**Junction box marking station: product brief**

**Who and why**
- Workshops that prefabricate house wiring label each junction box and punch its conduit holes by hand. They mix up boxes and misplace holes.
- We want one standing workplace that shows the job on a touchscreen, prints the label and punches the holes.

**Volume and cost**
- 20 a year; build cost up to €10,000.
- Every wearing part of the printer obtainable for ten years.

**Boxes and holes**
- Polypropylene, 150 × 150 × 55 mm, 2 mm wall.
- Holes for 16, 20 and 25 mm conduit without tool changes, centred 25 to 28 mm from the open rim, within 1.5 mm of the label's mark.
- Cutting force up to 3.9 kN; one second a hole.
- No finger trapped or cut (ISO 13854, ISO 13857).

**Labels**
- Stock rolls: 90 mm wide, 112 mm outside, 40 mm core. Ribbon core 25.4 mm.
- A 575 mm label within 3 s.

**Workplace**
- Nine full Euro bins (400 × 300 × 220 mm, 15 kg each) and three empty ones.
- Each bench top carries 1,500 N.
- Holes punched 850 to 1,000 mm above the floor; tools and full bins within 400 mm of the bench edge.
- Our standard 22-inch touchscreen: 494 × 336 mm, 5 kg, VESA 100.
- Room for spare rolls and ribbons.

**Site**
- Floor area 4.2 × 1.6 m, height 1.65 m, 350 kg without the bins' contents.
- Sections pass a 900 mm door.
- A 1 m service aisle behind. Must not tip if someone leans on an opened part with 300 N.
- Dry indoor workshop; 230 V, under 500 W; air at 6 bar.
- An emergency stop halts printing and punching; the job stays on screen.

# The design

**What the brief loads**

The hardest cut is the 25 mm hole. Its sheared edge is π × 25 × 2 = 157 mm², which at 25 N/mm² gives the brief's 3.9 kN. The other loads are 1,500 N on a bench top, 300 N on whatever opens at the back, and a label speed of at least 575 / 3 = 192 mm/s.

**A cabinet between benches**

Boxes travel from left to right: supply bench, cabinet with printer and screen, punching bench, then a return for finished work. One long bench with the printer on top would be simpler. It would be hard to turn through a 900 mm door in one piece, and it leaves no place for computer, switchgear and spare rolls. I use a 600 mm wide cabinet and three separate bench frames. The layout measures 3,905 × 1,370 mm.

The bench tops lie at 696 mm. The dies stand 230 mm higher, at 926 mm, so a 150 mm box hangs over a die with about 80 mm free below it. The screen hangs on a bracket bolted to the cabinet roof, just forward of the cabinet's front and about half in front of the punching bench, and its top is at 1,484 mm.

**Drawing the printer out without tipping**

Loading from the front would push the printer into the operator's place and need a door where the label comes out. The printer therefore runs 580 mm out of the back on two-stage slides. The open tray reaches about 550 mm behind the cabinet, inside the 1 m aisle.

A 300 N lean on the tray's end acts 630 mm behind the rear feet and gives 189 N m. The printer, about 10 kg, adds 29 N m. The rest of the cabinet, estimated at 80 kg, resists with only about 180 N m, so alone it would tip. Its front posts are bolted to both neighbouring benches. The missing 38 N m ask for only 75 N there, and each bench weighs over 400 N, so it stays upright. A lean on the open door's edge still asks for less than 200 N. The slides have to hold as well. Where they leave the stand, lean and printer give 300 × 0.58 + 98 × 0.24 = 198 N m. A 13 mm wide pair rated 45 kg, taken at mid-tray, is worth only 441 × 0.305 = 135 N m. I use a 19 mm wide pair rated 100 kg, which is worth 981 × 0.305 = 299 N m.

**A printer we can keep supplied**

A complete industrial printer would save development, but its spares would depend on its maker. I build the engine on a 6 mm aluminium wall, round a catalogue print head, motor, sensors and power supply. Media load from one side and the drive sits on the other.

The 20 mm platen is driven by a stepper through a 3 to 1 belt. At 720 rpm the web moves at 720 / 3 × π × 20 / 60 = 251 mm/s. The head presses with an estimated 46 N. At a friction of 0.3 and 10 mm radius that takes 0.14 N m, and the two winder clutches take about as much again. The motor gives 0.3 × 3 = 0.9 N m at the platen, which leaves room for felt drag and starting.

Peeling each label would leave 575 mm of bare adhesive hanging in the cabinet's front. Long labels come out on their liner and are torn against a toothed stainless bar. A peel roller and liner rewind remain for short labels.

**Getting 3.9 kN from 6 bar**

A hydraulic unit would supply the force easily, but three punches would then need a pump and oil lines, against the cost aim. Air needs a lever. Its ratio is 62.5 to 30 mm and never falls below 2.0 over the stroke.

- A single 63 mm piston gives 1.87 kN, or at best 4.0 kN at the ram: almost nothing is left for friction.
- An 80 mm cylinder would do, but its body does not fit the column, which is 60 mm wide inside.
- Four 40 mm pistons on one rod give 4,690 mm² × 0.6 = 2.8 kN, hence at least 5.6 kN at the ram before friction.

All four pistons push but only one returns, on about 1,140 mm². Throttling the exhaust could raise the rod side to 6 × 4,690 / 1,140 = 25 bar, so the flow controls throttle the incoming air. Four polyurethane buffers catch the rod as the punch breaks through.

**One block for punch and die**

Ram guide and die seat are bored in one setting in a C45 block, since a bolted pair would have to be aligned at each build. The weakest section of the throat is 14 mm deep and 38 mm wide beside the holes. At a 6 kN stall it sees 6,000 × 33 / 1,241 + 6,000 / 532 = 171 MPa, about half of C45's yield, with the column's help ignored. Fatigue at the block's threaded holes has still to be worked out.

The box slips over the die horn until its rim meets the spine, 26 mm from the punch axis. The operator lines up the label's mark through a 4 mm slot in the stripper. A sliding fence would need setting for each box, so there is none.

**Keeping fingers out**

A moving guard would slow every hole. Instead the fixed stripper stands 3 mm above the die, and the resting punch tip stays inside its hole. At the 25 mm die the gap begins only 2.3 mm from the cutting edge. ISO 13857 asks 2 mm for a gap of up to 4 mm but 10 mm above that, and a stripper folded to 4 mm could not hold the limit. The 2 mm box wall still passes. The ram's lower edge stops 26 mm above the stripper, beyond the 25 mm that ISO 13854 asks for a finger.

A bent stripper would let fingers in. A jammed box can bring the full return force of 1.4 kN, and it meets the stripper after 1 mm of lift, or 0.7 mm if the gap is 0.3 mm tight. The buffers then still add (2,800 − 1,280 × 0.7 × 2.07) × 2.07 = 2.0 kN. The strippers are therefore 6 mm thick and milled from 42CrMo4 bar that comes quenched and tempered. Between the countersinks, where 28 mm of width is left, they see 3,400 × 23 / 168 + 3,400 / 168 = 486 MPa, against a yield of at least 650 MPa. Folded 3 mm sheet would see four times as much.

**Benches and bins**

Frames are welded from 40 mm square legs and 40 × 20 × 2 mm rails. If two 1,225 mm rails carried a spread 1,500 N alone, each would see 750 × 1,225 / 8 / 1,438 = 80 MPa. The 36 mm plywood top relieves them. A 6 mm steel top would weigh 32 kg on the longest bench, about twice the plywood.

Three 400 mm bins need 1,200 mm and some play between the legs, so both long benches have 1,225 mm. The punches alone would need only 1,080 mm, but the shelf below them would then take no more than 350 mm bins.

**Processes for twenty a year**

Even a €10,000 mould would add €500 to each station in its first year. Sheet parts are laser-cut and folded, frames sawn and welded, and nearly all plastic parts sintered from nylon powder. This asks for constant sheet thickness, open pan corners and printed covers with walls of 2.5 to 3 mm. Of the parts we make, only punches, dies, rams, levers and pivot pins are hardened.

**Power, stop and cables**

Computer and screen are fed directly. The printer's socket and the air dump valve hang on a contactor that the emergency stop drops. The printer's leads follow the tray on a folding arm of two 320 mm links. Fully out, its end pivots are 591 mm apart, against 640 mm with the links straight.

**Assembly and service**

The shell is welded and coated first, then takes store, switchgear, printer and panels. Cylinder, lever and ram are pinned together on the bench and lowered into the column from above. Tools go in last: with the slug chute off, a punch drops out through its die.

**Check against the brief**

*Met:*
- Floor area (4.2 × 1.6 m allowed); height (1,496 mm of 1,650, with the screen tilted); door width (670 mm of 900, the cabinet with its screen); aisle (570 mm of 1,000, the open door).
- Punching height (926 mm, 850 to 1,000 asked); reach (350 mm of 400, to the far side of full bins).
- Hole distance from the rim (26 mm, 25 to 28 asked); three sizes without tool changes.
- Bench load: 1,500 N at mid-span gives 160 MPa in the two rails alone, against a yield of 235 MPa.
- Nine full Euro bins and three empty ones (at most 441 N a board).
- The 300 N lean: the cabinet is bolted to the benches, and the slides are worth 299 N m against 198 N m.
- Finger safety at the punches: a 3 mm gap (limit 4) that begins 2.3 mm from the cutting edge (limit 2), and 26 mm under the ram (limit 25).
- Roll and core sizes; touchscreen mount; room for spare rolls and ribbons.
- Power: 180 W of rated loads, under 500 W. The stop cuts the printer's supply and leaves the screen on.

*To be tested:*
- Label time: (575 + 2 × 42) / 251 = 2.6 s of 3 s, with the feed to the tear bar and back, if the print head's data sheet allows 251 mm/s.
- The tear bar's open teeth: if they can cut a finger, they need blunting.
- Cutting force after friction; about 4.7 kN is expected.
- Cycle time: about 0.4 s each way.
- How soon a moving punch halts once the stop has dumped the air.
- The 1.5 mm hole position, which rests on the operator's eye. A mark at the slot's edge is 2 mm off, so the slot must become narrower than 3 mm.
- Mass, estimated at 276 kg.
- Ten years of printer spares, which for the print head rest on its maker, whose commitment is still to be had.

*Not costed:* the €10,000; parts and hours must be priced before release. Tool-free processes, catalogue units and shop air serve it.

*Weak spots:* a roll holds about 43 m, or 74 long labels, so reloading is frequent. Nothing collects the slugs; a tray under each chute isn't in the model yet.

design.py (build123d, millimetres) builds the pieces and their assembly, and ends with product, the parts list, where each made piece names the folder of its shop programs. Its other words: bodies: what moves as one, the first standing still; joins: how the copies of a body hold; joints: a tree, each at 0 in the pose drawn; stops: copies that meet at the end of a range; loops: pins that close a linkage; couples: gears, screws, belts and cables; followers: pushed along until they touch; springs: their two ends; cables: drawn only; order: each copy with the way it comes from, and how far; show: about six seconds of the product at work; bends: pressed aside as the other moves; carries: the load of its use; yearly: how many are made in a year; spec: the ratings, loads, sizes and flows of such a product; drives: what moves each axis; tools: tool points with their payload. Part 1 of 5:

FILE: design.py
"""Junction-box marking station: a label-printing cabinet with its touchscreen, three benches with bins, and three air punches."""
from functools import cache
from math import acos, asin, atan2, cos, degrees, hypot, pi, radians, sin, sqrt, tan

from build123d import *


X, Y, Z = (1, 0, 0), (0, 1, 0), (0, 0, 1)
LEFT, FORE, DOWN = (-1, 0, 0), (0, -1, 0), (0, 0, -1)
SIDES = (-1, 1)
CUT = Mode.SUBTRACT
CLEAR = {3: 3.4, 4: 4.5, 5: 5.5, 6: 6.6, 8: 9, 12: 13.5}  # ISO 273 medium
PITCH = {3: 0.5, 4: 0.7, 5: 0.8, 6: 1, 8: 1.25, 12: 1.75}
TAP_DRILL = {3: 2.5, 4: 3.3, 5: 4.2, 6: 5, 8: 6.8, 12: 10.2}
CLINCH_HOLE = {3: 4.2, 4: 5.4, 5: 6.4}
TOOTHED = {3: 0.4, 4: 0.5, 5: 0.6}  # DIN 6798 washers, drawn flat
SUNK = {4: (8.96, 2.5), 6: (13.44, 4)}  # ISO 10642: head, key
EDGE = 0.5  # chamfer of turned ends


def polar(centre, radius, angle):
    return centre[0] + radius * cos(radians(angle)), centre[1] + radius * sin(radians(angle))


def grid(us, vs):
    return [(u, v) for u in us for v in vs]


# ---------------------------------------------------------------- cabinet
CAB_W, CAB_D = 600, 584  # the door brings the depth to 600
CAB_Z0, CAB_Z1, CAB_R = 95, 1185, 12
CAB_X, CAB_MID = CAB_W / 2, (CAB_Z0 + CAB_Z1) / 2
SHELL, PANEL, SKIRT = 2, 1.5, 50
WINDOW = (-200, 70, 820, 1120)  # x0, x1, z0, z1
STORE_OPENING = (-208, 208, 180, 568)
CONTROL_X, CONTROL_HOLE = 190, 22.3  # IEC 60947-5-1 mounting hole
START_Z, STOP_Z, ESTOP_Z = 1087, 1023, 800
FEET = grid((-265, 265), (45, 520))
BOSS_D, BOSS_H = 25, 18
POST, POST_WALL, RIVET_NUT_D, RIVET_NUT_L = 20, 2, 6, 10
POST_X, POST_L = CAB_X - SHELL - POST / 2, CAB_Z1 - CAB_Z0 - 2 * CAB_R
POST_Y = (SHELL + POST / 2, CAB_D - SHELL - POST / 2)
PANEL_SCREW_Z = (-440, 0, 440)
PANEL_SCREWS = [(y, CAB_MID + z) for y, z in grid(POST_Y, PANEL_SCREW_Z)]
AIR_UNIT_AT, AIR_UNIT_SCREW_Z, VALVE_LEAD_HOLE = (531, 560), (-12, 12), (513, 720)  # outside the right panel, behind the bench
GROMMET_HOLE = 25
STORE_X, STORE_Y, STORE_Z0 = 274, (4, 548), 150
STORE_FLOOR, STORE_SHELF, DECK_Z = LEVELS = (178, 390, 700)
TRAY_FLANGE, TRAY_SCREW_DROP = 24, 14
TRAY_SCREW_Y, TRAY_SCREW_X = (92, 492), (-200, 200)
ANGLE, ANGLE_WALL, ANGLE_HOLE = 20, 3, 11  # side rails
ANGLE_L = POST_Y[1] - POST_Y[0] - POST
ANGLE_X = POST_X - POST / 2  # flush with the posts
STORE_PLAY = ANGLE_X - STORE_X - PANEL  # on each side, for coat, folds and welds; shims fill it at the screws
DOOR_OPENING = (-278, 278, 148, 1135)
DOOR_X, DOOR_Y, DOOR_Z = 285, (CAB_D + 1, 600), (141, 1145)
VENT, VENT_PITCH, VENT_COUNT = (90, 6), 16, 6
VENT_FIELDS = grid((-110, 110), (770, 1030))
DOOR_AXIS, DOOR_HINGE_Z, DOOR_SWING = (292, 591), (320, 990), 175
DOOR_LUG_X, DOOR_LUG_T, DOOR_LUG, DOOR_LIFT = 262, 3, (24, 30), 1.5
LOCK, LOCK_HOLE = (-250, 900), 19.2
CAM_Y = POST_Y[1] - POST / 2 - 0.1
INLET_AT, NETWORK_AT = (110, 121), (0, 121)
INLET_BOX_X, INLET_BOX_Y, INLET_BOX_TOP, INLET_BOX_GLAND_Y = 60, (510, CAB_D - SHELL), 146, 532
INLET_BOX_SCREWS = [(INLET_AT[0] + s * 46, INLET_AT[1]) for s in SIDES]
INLET_CUT, INLET_SCREWS = (48, 28), (-30, 30)
FRAME_STUDS, DOOR_STUD, PANEL_STUD = grid((-230, 230, 200, 170), (1160,)), (235, 1110), (530, 1100)  # one earth lead to a stud, its face masked
TIE_HOLE, TIE_BASE, RISER_TIE, LOOP_TIE = 5, 2, (7.3, 7.2), (10.6, 6.2)  # cable ties and their eyes
RISER_TIES, STAND_TIE, TRAY_TIE = grid((215,), (270, 560)), (558, 735), (7, 535)
STAND_OFF = 14  # the tie on the stand holds the leads clear of the cable arm's sweep

# ---------------------------------------------------------------- screen
SCREEN_W, SCREEN_H, SCREEN_T = 494, 336, 40
SCREEN_X, SCREEN_BACK, SCREEN_Z = 316, -22, 1316
PICTURE, GLASS_ROOM = (470, 302), 1.2  # 22 inch diagonal
VESA = grid((-50, 50), (-50, 50))  # VESA 100, M4
TILT_T, TILT_ARM, TILT_RANGE = 3, 22, (-5, 20)
TILT_Y = SCREEN_BACK + TILT_T + TILT_ARM
VESA_X, VESA_Z, EAR_R = 70, 62, 12
M8_WASHER = 1.6
FORK_X, FORK_BACK, FORK_STOP_Z, FORK_R = VESA_X - TILT_T - M8_WASHER, 27, 20, 3
BRACKET_T, BRACKET_Y, BRACKET_FOOT = 4, TILT_Y + FORK_BACK, 80
BRACKET_X, BRACKET_SLOPE, BRACKET_TOP = (-32, 280), 36, 1350
BRACKET_SCREWS = grid((10, 240), (62, 95))
DOUBLER, DOUBLER_T = (-20, 270, 40, 117), 6
GLAND, GLAND_D, GLAND_WAYS = (190, 160), 32, [(6, 0, 5), (-3, -5, 5), (-3, 5, 5)]

# ---------------------------------------------------------------- switchgear, computer and printer tray
GEAR_X, GEAR_Y, GEAR_TOP, GEAR_T = (108, 276), 442, 1132, 2
GEAR_MID = sum(GEAR_X) / 2
GEAR_FOOT_SCREWS = grid((132, 252), (385, 420))
RAIL_Z, RAIL_SCREW_X = (1010, 850), (-70, 70)  # EN 60715 rail, 35 x 7.5
MODULE, NOSE_H, SOCKET_W = 18, 45, 44  # DIN 43880
CONTROL_SUPPLY_X, CONTACTOR_X, BREAKER_X = 159, 186, 213
# The 24 V and the mains terminals stand at opposite ends of the rail: middle, width with end plate and end clamp, pitch
CONTROL_STRIP, MAINS_STRIP, STRIP_WAYS, CLAMP_Z = (132, 36, 3.5), (246, 48, 5.2), 8, (-33, -18, 18, 33)
SOCKET_X = [GEAR_MID + k * SOCKET_W for k in (-1, 0, 1)]  # printer, computer, screen
GEAR_COVER_X, GEAR_COVER_Z, GEAR_COVER_POST = 82, (783, 1130), 55
GEAR_COVER_SCREWS = grid(RAIL_SCREW_X, (795, 1118))
CONTROL_GLAND, CONTROL_WAYS = (140, 1092), [(-5, 5, 5), (5, 5, 5), (-5, -5, 5), (5, -5, 4)]
SUPPLY_GLAND, SUPPLY_WAYS = (246, 932), [(-4, 0, 7), (6, 0, 3)]
GEAR_STUD, STAND_STUD = (130, 745), (490, 745)
PRINTER_X, TRAY_W, TRAY_Z, TRAY_T, TRAY_DROP = -65, 247.2, 825, 2, 50
SLIDE_T, SLIDE_L, SLIDE_Y, SLIDE_Z, SLIDE_STAGE = 19.1, 550, 20, 797.5, 290
SLIDE_SCREWS = (40, 240, 510)
STAND_X, STAND_TOP = TRAY_W / 2 + SLIDE_T, 822
STAND_SCREWS = grid((PRINTER_X - 115, PRINTER_X + 115), (70, 510))
PC_Y, PC_STUDS = 400, grid((-98, 98), (-40, 40))
STAND_FACE = PRINTER_X + STAND_X + TRAY_T
LINK_L, LINK_W, LINK_T, LINK_GAP, LINK_TIES = 320, 20, 3, 4, (100, 220)  # the folding arm that carries the printer's leads
LINK_X = (STAND_FACE + LINK_GAP, STAND_FACE + 2 * LINK_GAP + LINK_T)
LINK_ROOT, LINK_END, LINK_PIVOT_D, LINK_PIVOT_L = (535, 765), (535, 880), 8, LINK_GAP + LINK_T + 0.2
LINK_SHOULDER_D, LINK_PIVOT_BORE = 14, 5.2
LINK_FOLD = degrees(acos((LINK_END[1] - LINK_ROOT[1]) / 2 / LINK_L))
LINK_ANGLES = (90 + LINK_FOLD, 90 - LINK_FOLD)  # with the tray home
LINK_ELBOW = polar(LINK_ROOT, LINK_L, LINK_ANGLES[0])

# ---------------------------------------------------------------- printer
# Its origin is at the front, under the base, on the media face of the centre wall; places are (y, z).
PRINTER_AT = (-40, 14, 830)
PR_X, PR_D, PR_H = (-150, 100), 440, 275
BASE_T, COVER_T, LIP, MEDIA_LIP, FASCIA_D, FASCIA_T = 1.5, 1, 22, 10, 16, 3
WALL_T, WALL_Y = 6, (4, PR_D - BASE_T)
WALL_SCREW_Y, WALL_SCREW_Z, LIP_SCREW_Y = (40, 225, 410), (50, 240), (60, 400)
PRINTER_FEET, FOOT_H = grid((-120, 70), (50, 400)), PRINTER_AT[2] - TRAY_Z
FASCIA_FEET, FASCIA_LUG = grid((-135, 80), (10,)), (10, 252)
FASCIA_LINES = (42, 76, 200, 232)
PRINTER_INLET, PRINTER_STUD, USB_CUT = (60, 45), (75, 105), (16, 31, 206, 224)
COVER_AXIS, COVER_HINGE_Y, COVER_SWING = (-2.5, 278), (120, 330), 183.4
WEB_X, WEB_T, LABEL_DROP = (-110, -20), 0.2, 195
WEB_MID = sum(WEB_X) / 2
ROD_D, ROD_L, ROD_THREAD, SPIGOT_D, SPIGOT_L, M4_WASHER = 8, 132, 12, 6, 5.5, 0.8
PLATEN, PLATEN_R, PLATEN_CORE, PLATEN_END, JOURNAL, FLAT_DEPTH, FLAT_L = (40, 65), 10, 10, 42, 8, 0.5, 6
NIP_Z = PLATEN[1] + PLATEN_R
PEEL_BAR, CHEEK_RODS = (25, NIP_Z - ROD_D / 2), [(57, 59), (75, 69)]
PEEL_D, PEEL_SEAT = 3, 3  # the liner turns sharply round a thin rod that the peel bar backs
PEEL_EDGE = (20.1, NIP_Z - PEEL_D / 2)
TEAR_Y, TEAR_Z, TEAR_T, TEAR_SEAT, TEAR_TEETH, TOOTH, TEAR_BEVEL, TEAR_LAND = -2, NIP_Z + 2.5, 1, 11, 26, (4, 1.5), 25, 0.2  # a tooth's pitch and depth
TEAR_SCREWS = [(WEB_MID + s * 40, TEAR_Z + 9.5) for s in SIDES]
ARM_X, ARM_SIDE, ARM_REACH, ARM_R, ARM_TAIL, ARM_SWING, THUMB_X = (0.4 - ROD_L, -0.4), 8, 39, 4, 21, 25, -145  # the peel arm
ROLLER_R, ROLLER_L, ROLLER_BORE, ROLLER_NIP, NIP_ANGLE = 7, ARM_X[1] - ARM_X[0] - 2 * ARM_SIDE - 0.6, 8.3, 0.3, 245
PEEL_ROLLER = polar(PLATEN, PLATEN_R + WEB_T + ROLLER_R - ROLLER_NIP, NIP_ANGLE)
PEEL_PIVOT = polar(PEEL_ROLLER, ARM_REACH, NIP_ANGLE + 90)
PEEL_ANCHOR = (22, PEEL_PIVOT[1] - ARM_TAIL)
GUIDE_W, GUIDE_X = 8, (WEB_X[0] - 4.2, WEB_X[1] + 4.2)  # the collars' middles
LABEL_GUIDE = (168, NIP_Z + WEB_T + ROD_D / 2)
RIBBON_GUIDES = [(134, 84), (21, 85), (23, 175)]
TAKE_UP, REWIND, RIBBON_SUPPLY, LABEL_SUPPLY = (70, 215), (214.5, 55), (170, 215), (325, 160)
HEAD_PIVOT, HEAD_WEB_Z, HEAD_T, HEAD_TOP = (100, 91), 102, 2, 88
FRONT_SCREWS, REAR_SCREWS, SHOULDER_D, HEAD_FLOAT = grid((-90, -40), (42,)), grid((-90, -40), (65,)), 4, 2
HEAD_SCREWS, SHOULDER_L = FRONT_SCREWS + REAR_SCREWS, HEAD_WEB_Z - HEAD_TOP
LIFT_SPRING, LIFT_POST_Z = (-11, 117), 55
LEVER_R, PADDLE, PADDLE_R, PAST_CENTRE, HANDLE, FLAG, FLAG_ANGLE = 8, 26, 4, 8, 55, 12, 50
CAM_R, CAM_L, CAM_PIN, CAM_PIN_L = 4.5, 12, 5, 24  # the paddle's roller
LEVER_PIVOT = (72, HEAD_WEB_Z + CAM_R + PADDLE * cos(radians(PAST_CENTRE)))
CAM_AT = polar(LEVER_PIVOT, PADDLE, -90 - PAST_CENTRE)
STOP_REACH, STOP_ANGLE = 24, 20
LEVER_STOP = polar(LEVER_PIVOT, STOP_REACH, STOP_ANGLE)
STOP_SPREAD = degrees(asin((PADDLE_R + ROD_D / 2) / STOP_REACH))
LEVER_SWING, HEAD_SWING = 90 + PAST_CENTRE + STOP_ANGLE - STOP_SPREAD, 34
PLATEN_RODS, HEAD_RODS = [PEEL_BAR, *CHEEK_RODS], [HEAD_PIVOT, LEVER_PIVOT, LEVER_STOP]
SUPPLIES, WINDERS = [RIBBON_SUPPLY, LABEL_SUPPLY], [TAKE_UP, REWIND]
TIE_RODS, GUIDE_RODS = PLATEN_RODS + HEAD_RODS, [PEEL_ANCHOR, PEEL_PIVOT, *SUPPLIES, *RIBBON_GUIDES, LABEL_GUIDE]
RODS = TIE_RODS + GUIDE_RODS
BEARING_D, BEARING_W, BEARING_FLANGE = 16, 5, 1  # F688
HOUSING_D, HOUSING_L, HOUSING_FLANGE, HOUSING_FLANGE_T = 22, 22, 38, 4
HOUSING_SCREWS = [polar((0, 0), 15, a) for a in (90, 210, 330)]
SPINDLE_X, SPINDLE_BORE, SPINDLE_PIN_X, CORE_GRIP, GRIP_CORD = (-118.4, -2), 8.4, -104, 0.5, 4
SLEEVE_D, SLEEVE_FLANGE_X, COIL_R, COIL_WIRE, COIL_LEG = 11.6, -5, 8.55, 0.9, 2.5  # the ribbon supply's brake and wind-back spring
RIBBON_CORE, LABEL_CORE, LABEL_ROLL, LINER_ROLL, RIBBON_ROLL, SPENT_ROLL = 25.4, 40, 112, 46, 56, 36
FELT_T, DISC_D, DISC_L, DISC_SCREW, CLUTCH_PULLEY_W, CLUTCH_SPRING_L = 2, 24, 8.5, 4.8, 9, 12
DISC_X = HOUSING_L + BEARING_FLANGE
CLUTCH_X = DISC_X + DISC_L + FELT_T
CLUTCH_BUSH_D, CLUTCH_BUSH_L = 10, 10
CLUTCH_NUT_X = CLUTCH_X + CLUTCH_BUSH_L + M8_WASHER + CLUTCH_SPRING_L
SHAFT_X = (-110, 52, 70)  # end, shoulder, tip of the M6; the nut stands clear of the shoulder and sets the slip torque
MOTOR_TEETH, PLATEN_TEETH, WINDER_TEETH = 16, 48, 48  # GT2; a winder outruns the web on its bare core
FREEWHEEL_D, FREEWHEEL_W, BOND_PLAY = 22, 9, 0.02  # CSK8
IDLER, IDLER_SLOT, IDLER_ANGLE = (168, 158), 24, 42  # for a belt of 650
BELT_ANGLE, BELT_W, BELT_T, PULLEY_X, PULLEY_HUB = 38, 6, 0.8, 7.5, 7
PULLEY_END = PULLEY_X + PULLEY_HUB + CLUTCH_PULLEY_W
MOTOR = polar(PLATEN, 77.3, BELT_ANGLE)  # for a belt of 220
MOTOR_POST, MOTOR_PLATE_T = 20, 3
MOTOR_X = WALL_T + MOTOR_POST + MOTOR_PLATE_T
MOTOR_POSTS = [polar(MOTOR, 31, a) for a in (178, 60, -20)]
NEMA_17 = grid((-15.5, 15.5), (-15.5, 15.5))
# Each light sensor's place and the way it looks: gap between labels, label taken, head shut, ribbon
SENSORS, SENSOR_PITCH = [((151, NIP_Z), 90), ((11, 60), 90), (polar(LEVER_PIVOT, 28, FLAG_ANGLE), FLAG_ANGLE + 180), ((158, 125), 180)], 5
SENSOR_SCREWS, SENSOR_BUSHES = ([polar(at, s * SENSOR_PITCH, look) for at, look in SENSORS] for s in (1, -1))
HEAD_LEAD_HOLE = (112, 168)
BOARD_AT, BOARD_W, BOARD_H, BOARD_T, BOARD_POST = (377, 215), 120, 90, 1.6, 10
BOARD_HOLES = grid((-55, 55), (-40, 40))
BOARD_POSTS = [(BOARD_AT[0] + u, BOARD_AT[1] + v) for u, v in BOARD_HOLES]
BOARD_PLUGS = {"supply": (-16, -37), "motor": (-52, -24), "head power": (-52, 2), "head data": (-34, 35), "label taken": (2, -38), "gap": (14, -38), "head open": (26, -38), "ribbon": (38, -38)}
SUPPLY_AT, SUPPLY_SCREW_Y = (335, 68), (-39, 39)

# ---------------------------------------------------------------- benches
LEG, TUBE_WALL, TUBE_R, RAIL_H, PLUG_H, PLANK = 40, 2, 3, 20, 4, 36  # boards of two 18 plies
FRAME_Z, SHELF_RAIL_Z = 660, 230
LEG_L = FRAME_Z - PLUG_H
TIE_DROP, TIE_NUT_D, TIE_NUT_L = 160, 9, 14  # the two legs beside the cabinet are bolted to its front posts
BENCH_TIES = [(POST_Y[0], PLUG_H + LEG_L / 2 + s * TIE_DROP) for s in SIDES]
TOP_Z, SHELF_Z = FRAME_Z + PLANK, SHELF_RAIL_Z + PLANK
WOOD_PILOT, PILOT_DEPTH, RAIL_HOLE, RAIL_ACCESS, SHELF_GAP = 3.4, 28, 5.5, 12, 0.5
# x0, x1, y0, y1 over the legs, and of the top
FRAMES = {"supply": (-1615, -310, 0, 480), "punch": (310, 1615, 0, 480), "return": (1635, 2190, -740, 210)}
TOPS = {"supply": (-1670, -305, -10, 490), "punch": (305, 1617, -10, 490), "return": (1619, 2235, -765, 235)}
MANIFOLD, MANIFOLD_SCREW_Y = (440, 330), (-32, 32)
BIN_W, BIN_D, BIN_H, BIN_FLOOR, BIN_RIB, BIN_WALL = 396, 296, 220, 3, 12, 2.5  # Euro 400 x 300
BIN_Y = LEG + 4 + BIN_D / 2
BINS = [(x, BIN_Y, TOP_Z) for x in (-1405, -965, -525)] + [(x, BIN_Y, SHELF_Z) for x in (-1374, -962, -550, 550, 962, 1374)]
EMPTY_BINS = [(1878, y, SHELF_Z) for y in (-565, -265, 35)]
BOX, BOX_H, BOX_R = 150, 55, 15
BOX_LEANS = [(34, 39), (0, 36), (38, 0), (35, 33), (39, 37), (36, 0), (33, 38), (0, 35), (37, 0)]  # left and right in each bin

# ---------------------------------------------------------------- punch
# Its origin is on the bench, in the middle of the column's front face.
PUNCH_AT = [(890 + 295 * k, 150, TOP_Z) for k in (-1, 0, 1)]
PUNCH_SIZES = (16, 20, 25)  # conduit sizes
COLUMN_X, SIDE_T, COLUMN_D, COLUMN_H, PLATE_T, FOOT_T = 30, 4, 110, 392, 8, 10
HEAD_Z, NOSE_Y, TOE_Y = 312, -62, -100
CAP_Y, CAP_WALL, CAP_PLAY, CAP_R, CAP_SCREW, VALVE_Z = (-100, -45), 2.5, 0.15, 6, (-53, 352), 355
FOOT_BOLTS, AIR_HOLE = grid((-16, 16), (-75, 60)), (-18, 93)
BACK_T, BAR_H, BAR_Z, OIL_HOLE = 2, 16, (80, 372), 4
RAM_Y, RAM_D, RAM_Z, RAM_SLOT, RAM_SLOT_Z = -40, 32, (275, 384), 10.4, 346
RAM_PLAY, RAM_PIN, RAM_SCREW_Z, RAM_SLOT_R = 0.03, 10, 287, 1
BLOCK_X, BLOCK_Y, BLOCK_Z, THROAT_Y, THROAT_Z, THROAT_R = 23, -63, (196, 341), -14, (222, 310), 8
GUIDE_TOP, GUIDE_BACK, GUIDE_SLOT = 378, -22.5, 20  # the guide rises past the ram pin
BLOCK_SCREWS, BLOCK_THREAD, BLOCK_DOWEL_Z, DOWEL_D = grid((-14, 14), (208, 325)), 14, 290, 8
BUSH_D, BUSH_FLANGE, BUSH_FLANGE_T, BUSH_SLOT, BUSH_PLAY = 36, 40, 2, 12, 0.03
DIE_D, DIE_Z, DIE_LAND, DIE_CLEARANCE, DIE_RELIEF, DIE_LEAD_IN, SLUG_D = 36, (214, 230), 4, 0.3, 1, 3, 27
DIE_SCREW_Z = (DIE_Z[0] + THROAT_Z[0]) / 2
PUNCH_TIP_Z, PUNCH_VEE, VEE_R, SHANK_D, SHANK_L, SHANK_NECK = 236, 3, 8, 12, 22, 9
STRIPPER_Z, STRIPPER_T, STRIPPER_ROOM, STRIPPER_SCREWS = 233, 6, 1, grid((-15, 15), (253,))
STRIPPER_Y, STRIPPER_LIP, LIP_ANGLE = -66, 16, 30
STRIPPER_TOP, SIGHT_W, SIGHT_WEB = 300, 4, 3
CHUTE_W, CHUTE_H, CHUTE_SLOT, CHUTE_WALL, CHUTE_SCREWS = 28, 28, 7, 3, grid((-6, 6), (-8,))
PIVOT, PIVOT_D, ARM_T, ARM_HUB, ARM_BUSH, BUSH_PRESS = (-10, 362), 16, 10, 16, 18, 0.05
SHOE, SHOE_R, SHOE_T, SHOE_PLAY = (16, 14), 2.5, 9.9, 0.08  # the slide block
CYLINDER_Y, STROKE, CLEVIS_PIN, CLEVIS_L, CLEVIS_BUSH, ROD_OUT = 52.5, 25, 10, 40, 12, 7
FORE_ARM, REAR_ARM = PIVOT[0] - RAM_Y, CYLINDER_Y - PIVOT[0]
ROCK, ROCKER_ARM = degrees(atan2(STROKE / 2, REAR_ARM)), hypot(REAR_ARM, STROKE / 2)
RAM_PIN_Z, CLEVIS_PIN_Z = PIVOT[1] + FORE_ARM * tan(radians(ROCK)), PIVOT[1] - STROKE / 2
COLLAR_D, COLLAR_L = 24, COLUMN_X - ARM_T / 2 - 0.3
CYLINDER_W, CYLINDER_L, CYLINDER_STAGES, CYLINDER_FORCE = 54.5, 252, 4, 2800  # four pistons of 40 on one rod, 4690 mm2 at 6 bar
PORT_D, PORT_PITCH, PORT_DEPTH = 9.73, 0.907, 7  # G1/8
YOKE_W, YOKE_T, YOKE_BORE = 54, 8, 10.1
EYE_H, EYE_T, EYE_LUG, EYE_R = 19, 6, (30, 12.5), (1, 3)  # the lug's width and drop; corners of lug and flange
CYLINDER_Z = CLEVIS_PIN_Z - CLEVIS_L - YOKE_T - ROD_OUT
TAIL = (CYLINDER_Y, CYLINDER_Z - CYLINDER_L - EYE_H)  # the cylinder swings on a pin at its tail, so that its rod takes no side force
# As the punch breaks through, a yoke on the rod meets four buffers. They catch the pistons within 2.5 mm, which is 4 mm
# short of their end caps; the full force then holds the punch 1 mm into the die
BUFFER_D, BUFFER_L, BUFFER_RATE, BUFFER_SCREW, BUFFER_SCREW_L = 16, 20, 320, 8, 55
BUFFER_Z = BUFFER_SCREW_L - M8_WASHER - BUFFER_L
WORK_STROKE = BUFFER_Z - ROD_OUT - YOKE_T + CYLINDER_FORCE / (4 * BUFFER_RATE)
TAIL_REACH = hypot(TAIL[0] - PIVOT[0], TAIL[1] - PIVOT[1])
ROCKER_SHUT, ROCKER_OPEN = (degrees(acos((TAIL_REACH**2 + ROCKER_ARM**2 - (CLEVIS_PIN_Z - TAIL[1] + out) ** 2) / (2 * TAIL_REACH * ROCKER_ARM))) for out in (0, WORK_STROKE))
ROCKER_SWING = ROCKER_OPEN - ROCKER_SHUT
RAM_STROKE = FORE_ARM * (tan(radians(ROCK)) + tan(radians(ROCKER_SWING - ROCK)))
VALVE_W, VALVE_SPAN, VALVE_FOOT_T, VALVE_SCREWS = 24, (314, 376), 4, grid((-18, 18), (320,))
VALVE_PORT_Z, TUBE_X, TUBE_Y, TUBE_TOPS = (358, 370), (BLOCK_X + COLUMN_X) / 2, -66, (378, 385)  # the tubes run over the collars, between block and side
ISO_21287 = grid((-19, 19), (-19, 19))  # M6 holes of a 40 mm compact cylinder


# ================================================================ sketches and features
def rect(u0, u1, v0, v1, r=0):
    with BuildSketch() as s:
        with Locations(((u0 + u1) / 2, (v0 + v1) / 2)):
            RectangleRounded(abs(u1 - u0), abs(v1 - v0), r) if r else Rectangle(abs(u1 - u0), abs(v1 - v0))
    return s.sketch


def centred(w, h, r=0, at=(0, 0)):
    return rect(at[0] - w / 2, at[0] + w / 2, at[1] - h / 2, at[1] + h / 2, r)


def discs(d, points=((0, 0),)):
    with BuildSketch() as s:
        with Locations(*points):
            Circle(d / 2)
    return s.sketch


def slots(length, width, points, angle=0):
    with BuildSketch() as s:
        with Locations(*points):
            SlotOverall(length, width, rotation=angle)
    return s.sketch


def hexagon(across_flats):
    with BuildSketch() as s:
        RegularPolygon(across_flats / 2, 6, major_radius=False)
    return s.sketch


def outline(points):
    """A polygon through (u, v) corners; a third number rounds that corner."""
    ring = points if sum(a[0] * b[1] - a[1] * b[0] for a, b in zip(points, [*points[1:], points[0]])) > 0 else points[::-1]
    with BuildSketch() as s:
        Polygon(*[p[:2] for p in ring], align=None)
        for u, v, r in (p for p in ring if len(p) > 2):
            fillet(s.vertices().sort_by_distance((u, v, 0))[0], r)
    return s.sketch


def folded(points, t, r=None):
    """The section of folded sheet. The points run anticlockwise round its outside."""
    r, path = r or t, [Vector(*p) for p in points]
    inward = [(b - a).normalized().rotate(Axis.Z, 90) * t for a, b in zip(path, path[1:])]
    inner = [path[0] + inward[0], *(p + (m + n) / (1 + m.dot(n) / t**2) for p, m, n in zip(path[1:], inward, inward[1:])), path[-1] + inward[-1]]

    def side(line, radius):
        return [(p.X, p.Y, radius) if 0 < k < len(line) - 1 else (p.X, p.Y) for k, p in enumerate(line)]

    return outline(side(path, r + t) + side(inner, r)[::-1])


def wrap(wheels, closed):
    """Where a line meets and leaves wheels (u, v, r); it passes a positive radius anticlockwise."""
    pairs = list(zip(wheels, [*wheels[1:], wheels[0]]))[: len(wheels) - (not closed)]
    ways = [degrees(atan2(b[1] - a[1], b[0] - a[0]) + asin((a[2] - b[2]) / hypot(b[0] - a[0], b[1] - a[1]))) for a, b in pairs]
    spans = [(polar(a, a[2], w - 90), polar(b, b[2], w - 90), w) for (a, b), w in zip(pairs, ways)]
    edges = [Edge.make_line(start, end) for start, end, _ in spans]
    for (_, end, w), (start, _, _) in list(zip(spans, [*spans[1:], spans[0]]))[: len(spans) - (not closed)]:
        edges.append(Edge.make_tangent_arc(end, polar((0, 0), 1, w), start))
    return edges, spans[0][0], spans[-1][1]


def hull(circles):
    """A plate round circles (u, v, r), listed anticlockwise."""
    with BuildSketch() as s:
        with BuildLine():
            add(wrap(circles, True)[0])
        make_face()
    return s.sketch


def web(wheels, t=WEB_T):
    """A thin strip that is led over wheels from the first to the last."""
    (one, a, b), (other, c, d) = (wrap([(u, v, r + t / 2 * (1 if r > 0 else -1) + side * t / 2) for u, v, r in wheels], False) for side in SIDES)
    with BuildSketch() as s:
        with BuildLine():
            add(one + other)
            Line(a, c)
            Line(b, d)
        make_face()
    return s.sketch


def slab(axis, a, b, sketch, mode=Mode.ADD):
    """Extrudes a sketch from a to b along X (drawn in y, z), Y (in x, z) or Z (in x, y)."""
    plane = {X: Plane.YZ.offset(a), Y: Plane.XZ.offset(-a), Z: Plane.XY.offset(a)}[axis]
    extrude(plane * sketch, abs(b - a), dir=Vector(axis) * (1 if b > a else -1), mode=mode)


def holes(axis, a, b, d, points=((0, 0),)):
    slab(axis, a, b, discs(d, points), CUT)


def tapped(axis, face, depth, d, points=((0, 0),)):
    """Blind threads, drilled three pitches deeper; the depth's sign is the way in."""
    holes(axis, face, face + depth, d, points)
    holes(axis, face, face + depth + 3 * PITCH[d] * (1 if depth > 0 else -1), TAP_DRILL[d], points)


def countersunk(d, depth, places):
    """Clearance holes for ISO 10642; each place's z points out of the face."""
    with Locations(*places):
        CounterSinkHole(CLEAR[d] / 2, SUNK[d][0] / 2, depth, 90)


def spun(profile, mode=Mode.ADD):
    """Revolves (radius, z) corners about Z."""
    revolve(Plane.XZ * outline(profile), Axis.Z, mode=mode)


def chamfered(d, z0, z1):
    return [(d / 2 - EDGE, z0), (d / 2, z0 + EDGE), (d / 2, z1 - EDGE), (d / 2 - EDGE, z1)]


def lathe_part(skin, bore=0, lead_in=EDGE):
    """Revolves a skin of rising z about a through bore with a chamfer at each mouth."""
    z0, z1, r = skin[0][1], skin[-1][1], bore / 2
    spun(skin + ([(r + lead_in, z1), (r, z1 - lead_in), (r, z0 + lead_in), (r + lead_in, z0)] if bore and lead_in else [(r, z1), (r, z0)]))


def seat(point, way, across=None):
    """The place of a piece whose z points along way."""
    return Plane(point, x_dir=across or (Y if way[0] else X), z_dir=way).location


# ================================================================ cabinet
def cabinet_face():
    return rect(-CAB_X, CAB_X, CAB_Z0, CAB_Z1, CAB_R)


def inlet_holes(y0, y1, at):
    slab(Y, y0, y1, centred(*INLET_CUT, 2, at), CUT)
    holes(Y, y0, y1, CLINCH_HOLE[3], [(at[0] + u, at[1]) for u in INLET_SCREWS])


def make_front():
    with BuildPart() as p:
        slab(Y, 0, SHELL, cabinet_face())
        for opening in (WINDOW, STORE_OPENING):
            slab(Y, 0, SHELL, rect(*opening, 3), CUT)
        holes(Y, 0, SHELL, CONTROL_HOLE, grid((CONTROL_X,), (START_Z, STOP_Z, ESTOP_Z)))
    return p.part


def make_rear_frame():
    y = CAB_D - SHELL, CAB_D
    with BuildPart() as p:
        slab(Y, *y, cabinet_face())
        slab(Y, *y, rect(*DOOR_OPENING, 3), CUT)
        inlet_holes(*y, INLET_AT)
        holes(Y, *y, CLEAR[4], INLET_BOX_SCREWS)
        holes(Y, *y, CONTROL_HOLE, [NETWORK_AT])
        holes(Y, *y, 5, FRAME_STUDS)
    return p.part


def make_roof():
    with BuildPart() as p:
        slab(Y, SHELL, CAB_D - SHELL, folded([(CAB_X, -SKIRT), (CAB_X, 0), (-CAB_X, 0), (-CAB_X, -SKIRT)], SHELL, CAB_R - SHELL))
        holes(Z, -SHELL, 0, CLEAR[6] + 1, BRACKET_SCREWS)
        holes(Z, -SHELL, 0, GLAND_D + 0.3, [GLAND])
    return p.part


def make_floor():
    with BuildPart() as p:
        slab(Y, SHELL, CAB_D - SHELL, folded([(-CAB_X, SKIRT), (-CAB_X, 0), (CAB_X, 0), (CAB_X, SKIRT)], SHELL, CAB_R - SHELL))
        holes(Z, 0, SHELL, CLEAR[12], FEET)
    return p.part


def make_roof_doubler():
    with BuildPart() as p:
        slab(Z, -DOUBLER_T, 0, rect(*DOUBLER, 6))
        holes(Z, -DOUBLER_T, 0, 6, BRACKET_SCREWS)
    return p.part


BOSS_SKIN = chamfered(BOSS_D, 0, BOSS_H)


def make_foot_boss():
    with BuildPart() as p:
        lathe_part(BOSS_SKIN, 12, 0)
    return p.part


def make_post():
    with BuildPart() as p:
        slab(Z, -POST_L / 2, POST_L / 2, centred(POST, POST, POST_WALL))
        slab(Z, -POST_L / 2, POST_L / 2, centred(POST - 2 * POST_WALL, POST - 2 * POST_WALL), CUT)
        holes(X, 0, POST / 2, RIVET_NUT_D, grid((0,), PANEL_SCREW_Z))
        holes(X, 0, POST / 2, TIE_NUT_D, [(0, z - CAB_MID) for _, z in BENCH_TIES])
    return p.part


def make_side_rail():
    with BuildPart() as p:
        slab(Y, -ANGLE_L / 2, ANGLE_L / 2, outline([(0, 0), (ANGLE, 0), (ANGLE, ANGLE_WALL), (ANGLE_WALL, ANGLE_WALL), (ANGLE_WALL, ANGLE), (0, ANGLE)]))
        holes(X, 0, ANGLE_WALL, CLEAR[5] + 1, [(y - CAB_D / 2, ANGLE_HOLE) for y in TRAY_SCREW_Y])
    return p.part


def side_panel():
    slab(X, 0, PANEL, rect(SHELL + 1, CAB_D - SHELL - 1, CAB_Z0 + SKIRT + 1, CAB_Z1 - SKIRT - 1, 2))
    holes(X, 0, PANEL, CLEAR[5], PANEL_SCREWS)
    holes(X, 0, PANEL, CLEAR[6] + 0.4, BENCH_TIES)
    holes(X, 0, PANEL, 5, [PANEL_STUD])


def make_left_panel():
    with BuildPart() as p:
        side_panel()
    return p.part


def make_right_panel():
    with BuildPart() as p:
        side_panel()
        holes(X, 0, PANEL, GROMMET_HOLE, [VALVE_LEAD_HOLE])
        holes(X, 0, PANEL, CLINCH_HOLE[4], [(AIR_UNIT_AT[0], AIR_UNIT_AT[1] + z) for z in AIR_UNIT_SCREW_Z])
    return p.part


def make_store_wall():
    with BuildPart() as p:
        slab(X, 0, PANEL, rect(*STORE_Y, STORE_Z0, DECK_Z, 2))
        holes(X, 0, PANEL, CLEAR[6], grid(TRAY_SCREW_Y, [z - TRAY_SCREW_DROP for z in LEVELS]))
    return p.part


def make_store_back():
    with BuildPart() as p:
        slab(Y, 0, PANEL, rect(-STORE_X, STORE_X, STORE_Z0, DECK_Z, 2))
        holes(Y, 0, PANEL, CLEAR[6], grid(TRAY_SCREW_X, [z - TRAY_SCREW_DROP for z in LEVELS]))
        holes(Y, 0, PANEL, TIE_HOLE, RISER_TIES)
    return p.part


def pan(x, y0, y1, depth, t):
    """Sheet with its face on z = 0 and four flanges down; the corners stay open."""
    corner = 2 * t
    slab(Y, y0 + corner, y1 - corner, folded([(x, -depth), (x, 0), (-x, 0), (-x, -depth)], t))
    slab(X, -x + corner + t, x - corner - t, folded([(y1, -depth), (y1, 0), (y0, 0), (y0, -depth)], t))


def store_tray():
    pan(STORE_X, *STORE_Y, TRAY_FLANGE, PANEL)
    holes(X, -STORE_X, STORE_X, CLINCH_HOLE[5], grid(TRAY_SCREW_Y, (-TRAY_SCREW_DROP,)))
    holes(Y, STORE_Y[1] - PANEL, STORE_Y[1], CLINCH_HOLE[5], grid(TRAY_SCREW_X, (-TRAY_SCREW_DROP,)))


def make_store_shelf():
    with BuildPart() as p:
        store_tray()
    return p.part


def make_deck():
    with BuildPart() as p:
        store_tray()
        holes(Z, -PANEL, 0, CLEAR[6], STAND_SCREWS + GEAR_FOOT_SCREWS)
    return p.part


def make_inlet_box():
    """It stands over the inlet's terminals, which are live ahead of breaker and contactor; the floor closes it from below."""
    (x, z), (front, rear) = (INLET_AT[0], INLET_AT[1] - INLET_BOX_TOP), INLET_BOX_Y
    with BuildPart() as p:
        pan(INLET_BOX_X, front, rear, INLET_BOX_TOP - CAB_Z0 - SHELL - 0.5, PANEL)
        slab(Y, rear - PANEL, rear, centred(70, INLET_CUT[1] + 4, 2, (0, z)), CUT)  # clears the inlet and its nuts
        holes(Y, rear - PANEL, rear, CLINCH_HOLE[4], [(u - x, z) for u, _ in INLET_BOX_SCREWS])
        holes(X, INLET_BOX_X - PANEL, INLET_BOX_X, 16.3, [(INLET_BOX_GLAND_Y, z)])
    return p.part


def make_door():
    """Drawn face up: its y is the station's -z."""
    with BuildPart() as p:
        pan(DOOR_X, -DOOR_Z[1], -DOOR_Z[0], DOOR_Y[1] - DOOR_Y[0], PANEL)
        slab(Z, -PANEL, 0, slots(*VENT, [(x, -z - VENT_PITCH * k) for x, z in VENT_FIELDS for k in range(VENT_COUNT)]), CUT)
        holes(Z, -PANEL, 0, LOCK_HOLE, [(LOCK[0], -LOCK[1])])
        holes(Z, -PANEL, 0, 5, [(DOOR_STUD[0], -DOOR_STUD[1])])
    return p.part


def make_door_lug():
    """Shut, it lies under the frame's top edge, so that the door cannot be lifted off its pins."""
    reach, height = DOOR_LUG
    with BuildPart() as p:
        slab(X, 0, DOOR_LUG_T, outline([(0, 0), (6 - reach, 0), (-reach, -3), (-reach, -10), (0, -height)]))
    return p.part


def make_gear_plate():
    x0, x1 = GEAR_X
    with BuildPart() as p:
        slab(Z, DECK_Z + 3 * GEAR_T, GEAR_TOP, folded([(x1, GEAR_Y - 25), (x1, GEAR_Y), (x0, GEAR_Y), (x0, GEAR_Y - 25)], GEAR_T))
        slab(X, x0 + 2 * GEAR_T, x1 - 2 * GEAR_T, folded([(GEAR_Y - 72, DECK_Z), (GEAR_Y, DECK_Z), (GEAR_Y, GEAR_TOP)], GEAR_T))
        holes(Z, DECK_Z, DECK_Z + GEAR_T, CLINCH_HOLE[5], GEAR_FOOT_SCREWS)
        holes(Y, GEAR_Y - GEAR_T, GEAR_Y, CLINCH_HOLE[4], [(GEAR_MID + x, z) for x, z in grid(RAIL_SCREW_X, RAIL_Z) + GEAR_COVER_SCREWS])
        holes(Y, GEAR_Y - GEAR_T, GEAR_Y, GLAND_D + 0.3, [CONTROL_GLAND, SUPPLY_GLAND])
        holes(Y, GEAR_Y - GEAR_T, GEAR_Y, 5, [GEAR_STUD])
    return p.part


def make_switchgear_cover():
    """Drawn face up: its y is the station's -z. It shuts in every terminal and loose wire; only the units' noses look out."""
    noses = [(CONTROL_SUPPLY_X - MODULE / 2, BREAKER_X + MODULE / 2), (SOCKET_X[0] - SOCKET_W / 2, SOCKET_X[2] + SOCKET_W / 2)]
    with BuildPart() as p:
        pan(GEAR_COVER_X, -GEAR_COVER_Z[1], -GEAR_COVER_Z[0], GEAR_COVER_POST + PANEL - 0.5, PANEL)
        for (x0, x1), z in zip(noses, RAIL_Z):
            slab(Z, -PANEL, 0, centred(x1 - x0 + 2, NOSE_H + 2, 1, ((x0 + x1) / 2 - GEAR_MID, -z)), CUT)
        holes(Z, -PANEL, 0, CLEAR[5], [(x, -z) for x, z in GEAR_COVER_SCREWS])
    return p.part


def slide_holes(x):
    holes(X, PRINTER_X - x, PRINTER_X + x, CLEAR[5], [(SLIDE_Y + y, SLIDE_Z) for y in SLIDE_SCREWS])


def make_printer_stand():
    x0, x1 = PRINTER_X - STAND_X - TRAY_T, PRINTER_X + STAND_X + TRAY_T
    with BuildPart() as p:
        slab(Y, SLIDE_Y, SLIDE_Y + SLIDE_L, folded([(x0, STAND_TOP), (x0, DECK_Z), (x1, DECK_Z), (x1, STAND_TOP)], TRAY_T))
        slide_holes(STAND_X + TRAY_T)
        holes(X, x1 - TRAY_T, x1, TIE_HOLE, [STAND_TIE])
        holes(X, x1 - TRAY_T, x1, 5, [STAND_STUD])
        holes(X, x1 - TRAY_T, x1, CLEAR[5], [LINK_ROOT])
        holes(Z, DECK_Z, DECK_Z + TRAY_T, CLINCH_HOLE[5], STAND_SCREWS)
        holes(Z, DECK_Z, DECK_Z + TRAY_T, 5, [(PRINTER_X + x, PC_Y + y) for x, y in PC_STUDS])
    return p.part


def make_printer_tray():
    x0, x1, low = PRINTER_X - TRAY_W / 2, PRINTER_X + TRAY_W / 2, TRAY_Z - TRAY_DROP
    with BuildPart() as p:
        slab(Y, SLIDE_Y, SLIDE_Y + SLIDE_L, folded([(x1, low), (x1, TRAY_Z), (x0, TRAY_Z), (x0, low)], TRAY_T))
        slide_holes(TRAY_W / 2)
        holes(Z, TRAY_Z - TRAY_T, TRAY_Z, TIE_HOLE, [TRAY_TIE])
        holes(Z, TRAY_Z - TRAY_T, TRAY_Z, CLEAR[5], [(PRINTER_AT[0] + x, PRINTER_AT[1] + y) for x, y in PRINTER_FEET])
        slab(Z, TRAY_Z - TRAY_T, TRAY_Z, slots(110, 30, [(PRINTER_X - 50, SLIDE_Y + SLIDE_L - 35)]), CUT)  # hand hole
    return p.part


def make_arm_link():
    """It turns on a pivot at its origin, and carries the next pivot at its far end."""
    with BuildPart() as p:
        slab(X, 0, LINK_T, slots(LINK_L + LINK_W, LINK_W, [(LINK_L / 2, 0)]))
        holes(X, 0, LINK_T, LINK_PIVOT_D + 0.3)
        holes(X, 0, LINK_T, CLEAR[5], [(LINK_L, 0)])
        holes(X, 0, LINK_T, TIE_HOLE, grid(LINK_TIES, (0,)))
    return p.part


def make_arm_bracket():
    """It reaches from the tray over the slide and the stand's edge."""
    (y, z), face = LINK_END, LINK_X[0] + LINK_T
    with BuildPart() as p:
        slab(Y, y - 15, y + 15, folded([(face - 56, TRAY_Z), (face, TRAY_Z), (face, z + 12)], LINK_T))
        holes(X, LINK_X[0], face, LINK_PIVOT_D + 0.3, [LINK_END])
    return p.part


LINK_PIVOT_SKIN = chamfered(LINK_SHOULDER_D, 0, LINK_GAP) + [(LINK_PIVOT_D / 2, LINK_GAP)] + chamfered(LINK_PIVOT_D, 0, LINK_PIVOT_L)[2:]


def make_arm_pivot():
    """It is bolted tight, and the link turns on its neck."""
    with BuildPart() as p:
        lathe_part(LINK_PIVOT_SKIN, LINK_PIVOT_BORE, 0)
    return p.part


def make_screen_bracket():
    (x0, x1), root, edge = BRACKET_X, CAB_Z1 + 2 * BRACKET_T, SCREEN_X + VESA_X + 4
    crest = x0 + (BRACKET_TOP - root) / tan(radians(BRACKET_SLOPE))
    with BuildPart() as p:
        slab(X, x0, x1, folded([(BRACKET_Y, root + 1), (BRACKET_Y, CAB_Z1), (BRACKET_Y + BRACKET_FOOT, CAB_Z1)], BRACKET_T))
        slab(Y, BRACKET_Y, BRACKET_Y + BRACKET_T, outline([(x0, root + 1), (x1, root + 1), (edge, SCREEN_Z - 36, 10), (edge, BRACKET_TOP, 10), (crest, BRACKET_TOP, 20)]))
        holes(Z, CAB_Z1, CAB_Z1 + BRACKET_T, CLEAR[6] + 0.4, BRACKET_SCREWS)
    return p.part


def make_tilt_fork():
    """About the tilt axis. The two front corners of each cheek are the stops."""
    top, bottom = ((TILT_ARM - FORK_R - FORK_STOP_Z * sin(radians(abs(a)))) / cos(radians(a)) for a in TILT_RANGE[::-1])
    half = FORK_STOP_Z + FORK_R
    with BuildPart() as p:
        slab(Z, -half, half, folded([(FORK_X, 0), (FORK_X, FORK_BACK), (-FORK_X, FORK_BACK), (-FORK_X, 0)], TILT_T))
        for s in SIDES:
            slab(X, s * FORK_X, s * (FORK_X - TILT_T), hull([(-top, FORK_STOP_Z, FORK_R), (-bottom, -FORK_STOP_Z, FORK_R), (0, -FORK_STOP_Z, FORK_R), (0, FORK_STOP_Z, FORK_R)]))
        holes(X, -FORK_X, FORK_X, 8.2)
    return p.part


def make_vesa_plate():
    """About the tilt axis."""
    face = -TILT_ARM - TILT_T
    with BuildPart() as p:
        slab(Y, face, -TILT_ARM, centred(2 * (VESA_X - 2 * TILT_T), 2 * VESA_Z, 6))
        slab(Z, -EAR_R, EAR_R, folded([(-VESA_X, 0), (-VESA_X, face), (VESA_X, face), (VESA_X, 0)], TILT_T))
        for s in SIDES:
            slab(X, s * VESA_X, s * (VESA_X - TILT_T), discs(2 * EAR_R))
        holes(X, -VESA_X, VESA_X, 8.2)
        holes(Y, face, -TILT_ARM, CLEAR[4], VESA)
    return p.part

# ================================================================ printer
# A thermal-transfer printer of the industrial kind
def make_printer_base():
    x0, x1, rear = PR_X[0] + COVER_T, PR_X[1] - COVER_T, (PR_D - BASE_T, PR_D)
    with BuildPart() as p:
        slab(Y, FASCIA_D + 1, PR_D - 3 * BASE_T, folded([(x0, MEDIA_LIP), (x0, 0), (x1, 0), (x1, LIP)], BASE_T))  # the full liner roll passes over the low lip
        slab(X, x0 + 2 * BASE_T, x1 - 2 * BASE_T, folded([(FASCIA_T + 0.5, 0), (PR_D, 0), (PR_D, PR_H - 2)], BASE_T))
        holes(Z, 0, BASE_T, CLEAR[3] + 0.2, grid((WALL_T / 2,), WALL_SCREW_Y) + FASCIA_FEET)
        holes(Z, 0, BASE_T, CLINCH_HOLE[4], PRINTER_FEET)
        holes(X, x1 - BASE_T, x1, CLINCH_HOLE[3], grid(LIP_SCREW_Y, (LIP - 8,)))
        holes(Y, *rear, 4, grid((WALL_T / 2,), WALL_SCREW_Z))
        inlet_holes(*rear, PRINTER_INLET)
        holes(Y, *rear, 5, [PRINTER_STUD])
        slab(Y, *rear, rect(*USB_CUT, 1), CUT)
        slab(Y, *rear, slots(40, 4, [(65, z) for z in range(130, 250, 12)]), CUT)  # vents
    return p.part


def make_centre_wall():
    with BuildPart() as p:
        slab(X, 0, WALL_T, rect(*WALL_Y, BASE_T, PR_H - COVER_T, 3))
        slab(X, 0, WALL_T, rect(-10, FASCIA_D + 2, PR_H - 8, PR_H + 10, 3), CUT)  # clears the fascia
        holes(X, 0, WALL_T, BEARING_D, [PLATEN])
        holes(X, 0, WALL_T, HOUSING_D, WINDERS)
        holes(X, 0, WALL_T, 3, [(y + u, z + v) for y, z in WINDERS for u, v in HOUSING_SCREWS] + MOTOR_POSTS + BOARD_POSTS + [(LIFT_SPRING[1], LIFT_POST_Z)])
        holes(X, 0, WALL_T, SPIGOT_D, RODS)
        holes(X, 0, WALL_T, CLEAR[3], SENSOR_SCREWS + [(SUPPLY_AT[0] + y, SUPPLY_AT[1]) for y in SUPPLY_SCREW_Y] + [FASCIA_LUG])
        holes(X, 0, WALL_T, 5, SENSOR_BUSHES)
        holes(X, 0, WALL_T, GROMMET_HOLE, [HEAD_LEAD_HOLE])
        holes(X, 0, PEEL_SEAT, PEEL_D + 0.1, [PEEL_EDGE])
        slab(X, 0, WALL_T, slots(IDLER_SLOT, CLEAR[8], [IDLER], IDLER_ANGLE), CUT)  # tensions the winder belt
        tapped(Z, BASE_T, 8, 3, grid((WALL_T / 2,), WALL_SCREW_Y))
        tapped(Z, PR_H - COVER_T, -8, 3, grid((WALL_T / 2,), WALL_SCREW_Y))
        tapped(Y, WALL_Y[1], -8, 3, grid((WALL_T / 2,), WALL_SCREW_Z))
    return p.part


def make_platen_cheek():
    """It lies within the web's loop, so that the web is slipped over it from the side."""
    with BuildPart() as p:
        slab(X, -WALL_T, 0, hull([(*PEEL_EDGE, 5), (*PLATEN, 13), *[(*c, 7) for c in CHEEK_RODS], (*PLATEN, 13)]))
        holes(X, -WALL_T, 0, BEARING_D, [PLATEN])
        holes(X, -PEEL_SEAT, 0, PEEL_D + 0.1, [PEEL_EDGE])
        holes(X, -WALL_T, 0, SPIGOT_D, PLATEN_RODS)
    return p.part


def make_head_cheek():
    with BuildPart() as p:
        slab(X, -WALL_T, 0, hull([(*c, 8) for c in HEAD_RODS[::-1]]))
        holes(X, -WALL_T, 0, SPIGOT_D, HEAD_RODS)
    return p.part


def make_motor_plate():
    """NEMA 17 face; the slots tension the belt."""
    with BuildPart() as p:
        slab(X, 0, MOTOR_PLATE_T, centred(80, 70, 8, (MOTOR[0], MOTOR[1] + 2)))
        holes(X, 0, MOTOR_PLATE_T, 22.4, [MOTOR])
        holes(X, 0, MOTOR_PLATE_T, CLEAR[3], [(MOTOR[0] + u, MOTOR[1] + v) for u, v in NEMA_17])
        slab(X, 0, MOTOR_PLATE_T, slots(7, CLEAR[3], MOTOR_POSTS, BELT_ANGLE), CUT)
    return p.part


def make_electronics_cover():
    with BuildPart() as p:
        slab(Y, FASCIA_D + 0.5, PR_D, folded([(PR_X[1], 4), (PR_X[1], PR_H), (COVER_AXIS[0] + 0.5, PR_H)], COVER_T))
        holes(Z, PR_H - COVER_T, PR_H, 4, grid((WALL_T / 2,), WALL_SCREW_Y))
        holes(X, PR_X[1] - COVER_T, PR_X[1], 4, grid(LIP_SCREW_Y, (LIP - 8,)))
        slab(X, PR_X[1] - COVER_T, PR_X[1], slots(50, 4, grid(range(280, 400, 14), (60,)), 90), CUT)  # vents
    return p.part


def make_media_cover():
    with BuildPart() as p:
        slab(Y, FASCIA_D + 0.5, PR_D, folded([(COVER_AXIS[0] - 0.5, PR_H), (PR_X[0], PR_H), (PR_X[0], 4)], COVER_T))
        slab(X, PR_X[0], PR_X[0] + COVER_T, slots(90, 24, [(PR_D / 2, 50)]), CUT)  # finger hole
        slab(X, PR_X[0], PR_X[0] + COVER_T, slots(100, 8, [(LABEL_SUPPLY[0] + 40, LABEL_SUPPLY[1])]), CUT)  # shows how full the roll is
    return p.part


def make_fascia():
    x0, x1 = PR_X
    with BuildPart() as p:
        slab(Y, 0, FASCIA_D, outline([(x0, 0), (x1, 0), (x1, PR_H, 4), (x0, PR_H, 4)]))
        fillet(p.faces().sort_by(Axis.Y)[0].edges().filter_by(lambda e: e.center().Z > 1), 2.5)
        slab(Y, FASCIA_T, FASCIA_D, rect(x0 + FASCIA_T, x1 - FASCIA_T, 0, PR_H - FASCIA_T), CUT)
        for z in FASCIA_LINES:
            slab(Y, 0, 1.2, rect(x0 + 6, x1 - 6, z - 2, z + 2), CUT)
        for z in (25, 130, 216):  # ribs on either side of the centre wall
            for ends in ((x0 + FASCIA_T, -2), (WALL_T + 2, x1 - FASCIA_T)):
                slab(Y, FASCIA_T, 11, rect(*ends, z - 1, z + 1))
        slab(Y, 0, FASCIA_T, rect(WEB_X[0] - 12, WEB_X[1] + 12, NIP_Z - 4, NIP_Z + 6, 2), CUT)  # label exit
        for x, y in FASCIA_FEET:
            slab(Y, FASCIA_T, FASCIA_D, rect(x - 6, x + 6, BASE_T, 14))
        slab(Y, FASCIA_T, FASCIA_D, rect(WALL_T, WALL_T + 12, FASCIA_LUG[1] - 6, FASCIA_LUG[1] + 6))
        slab(Y, FASCIA_T, TEAR_SEAT, discs(8, TEAR_SCREWS))
        holes(Y, 1.5, TEAR_SEAT, 2.3, TEAR_SCREWS)
        holes(Z, BASE_T, 14, 2.3, FASCIA_FEET)
        holes(X, WALL_T, WALL_T + 12, 2.3, [FASCIA_LUG])
    return p.part


TEAR_X = [WEB_MID + s * TEAR_TEETH * TOOTH[0] / 2 for s in SIDES]


def tear_blank():
    (x0, x1), (pitch, depth), back = TEAR_X, TOOTH, TEAR_SEAT + TEAR_T
    slab(X, x0, x1, folded([(TEAR_Y, TEAR_Z), (back, TEAR_Z), (back, TEAR_Z + 14)], TEAR_T))
    slab(Z, TEAR_Z, TEAR_Z + TEAR_T, outline([(x0, TEAR_Y - 1), *[(x0 + k * pitch / 2, TEAR_Y + depth * (1 - k % 2)) for k in range(2 * TEAR_TEETH + 1)], (x1, TEAR_Y - 1)]), CUT)
    holes(Y, TEAR_SEAT, back, CLEAR[3], TEAR_SCREWS)
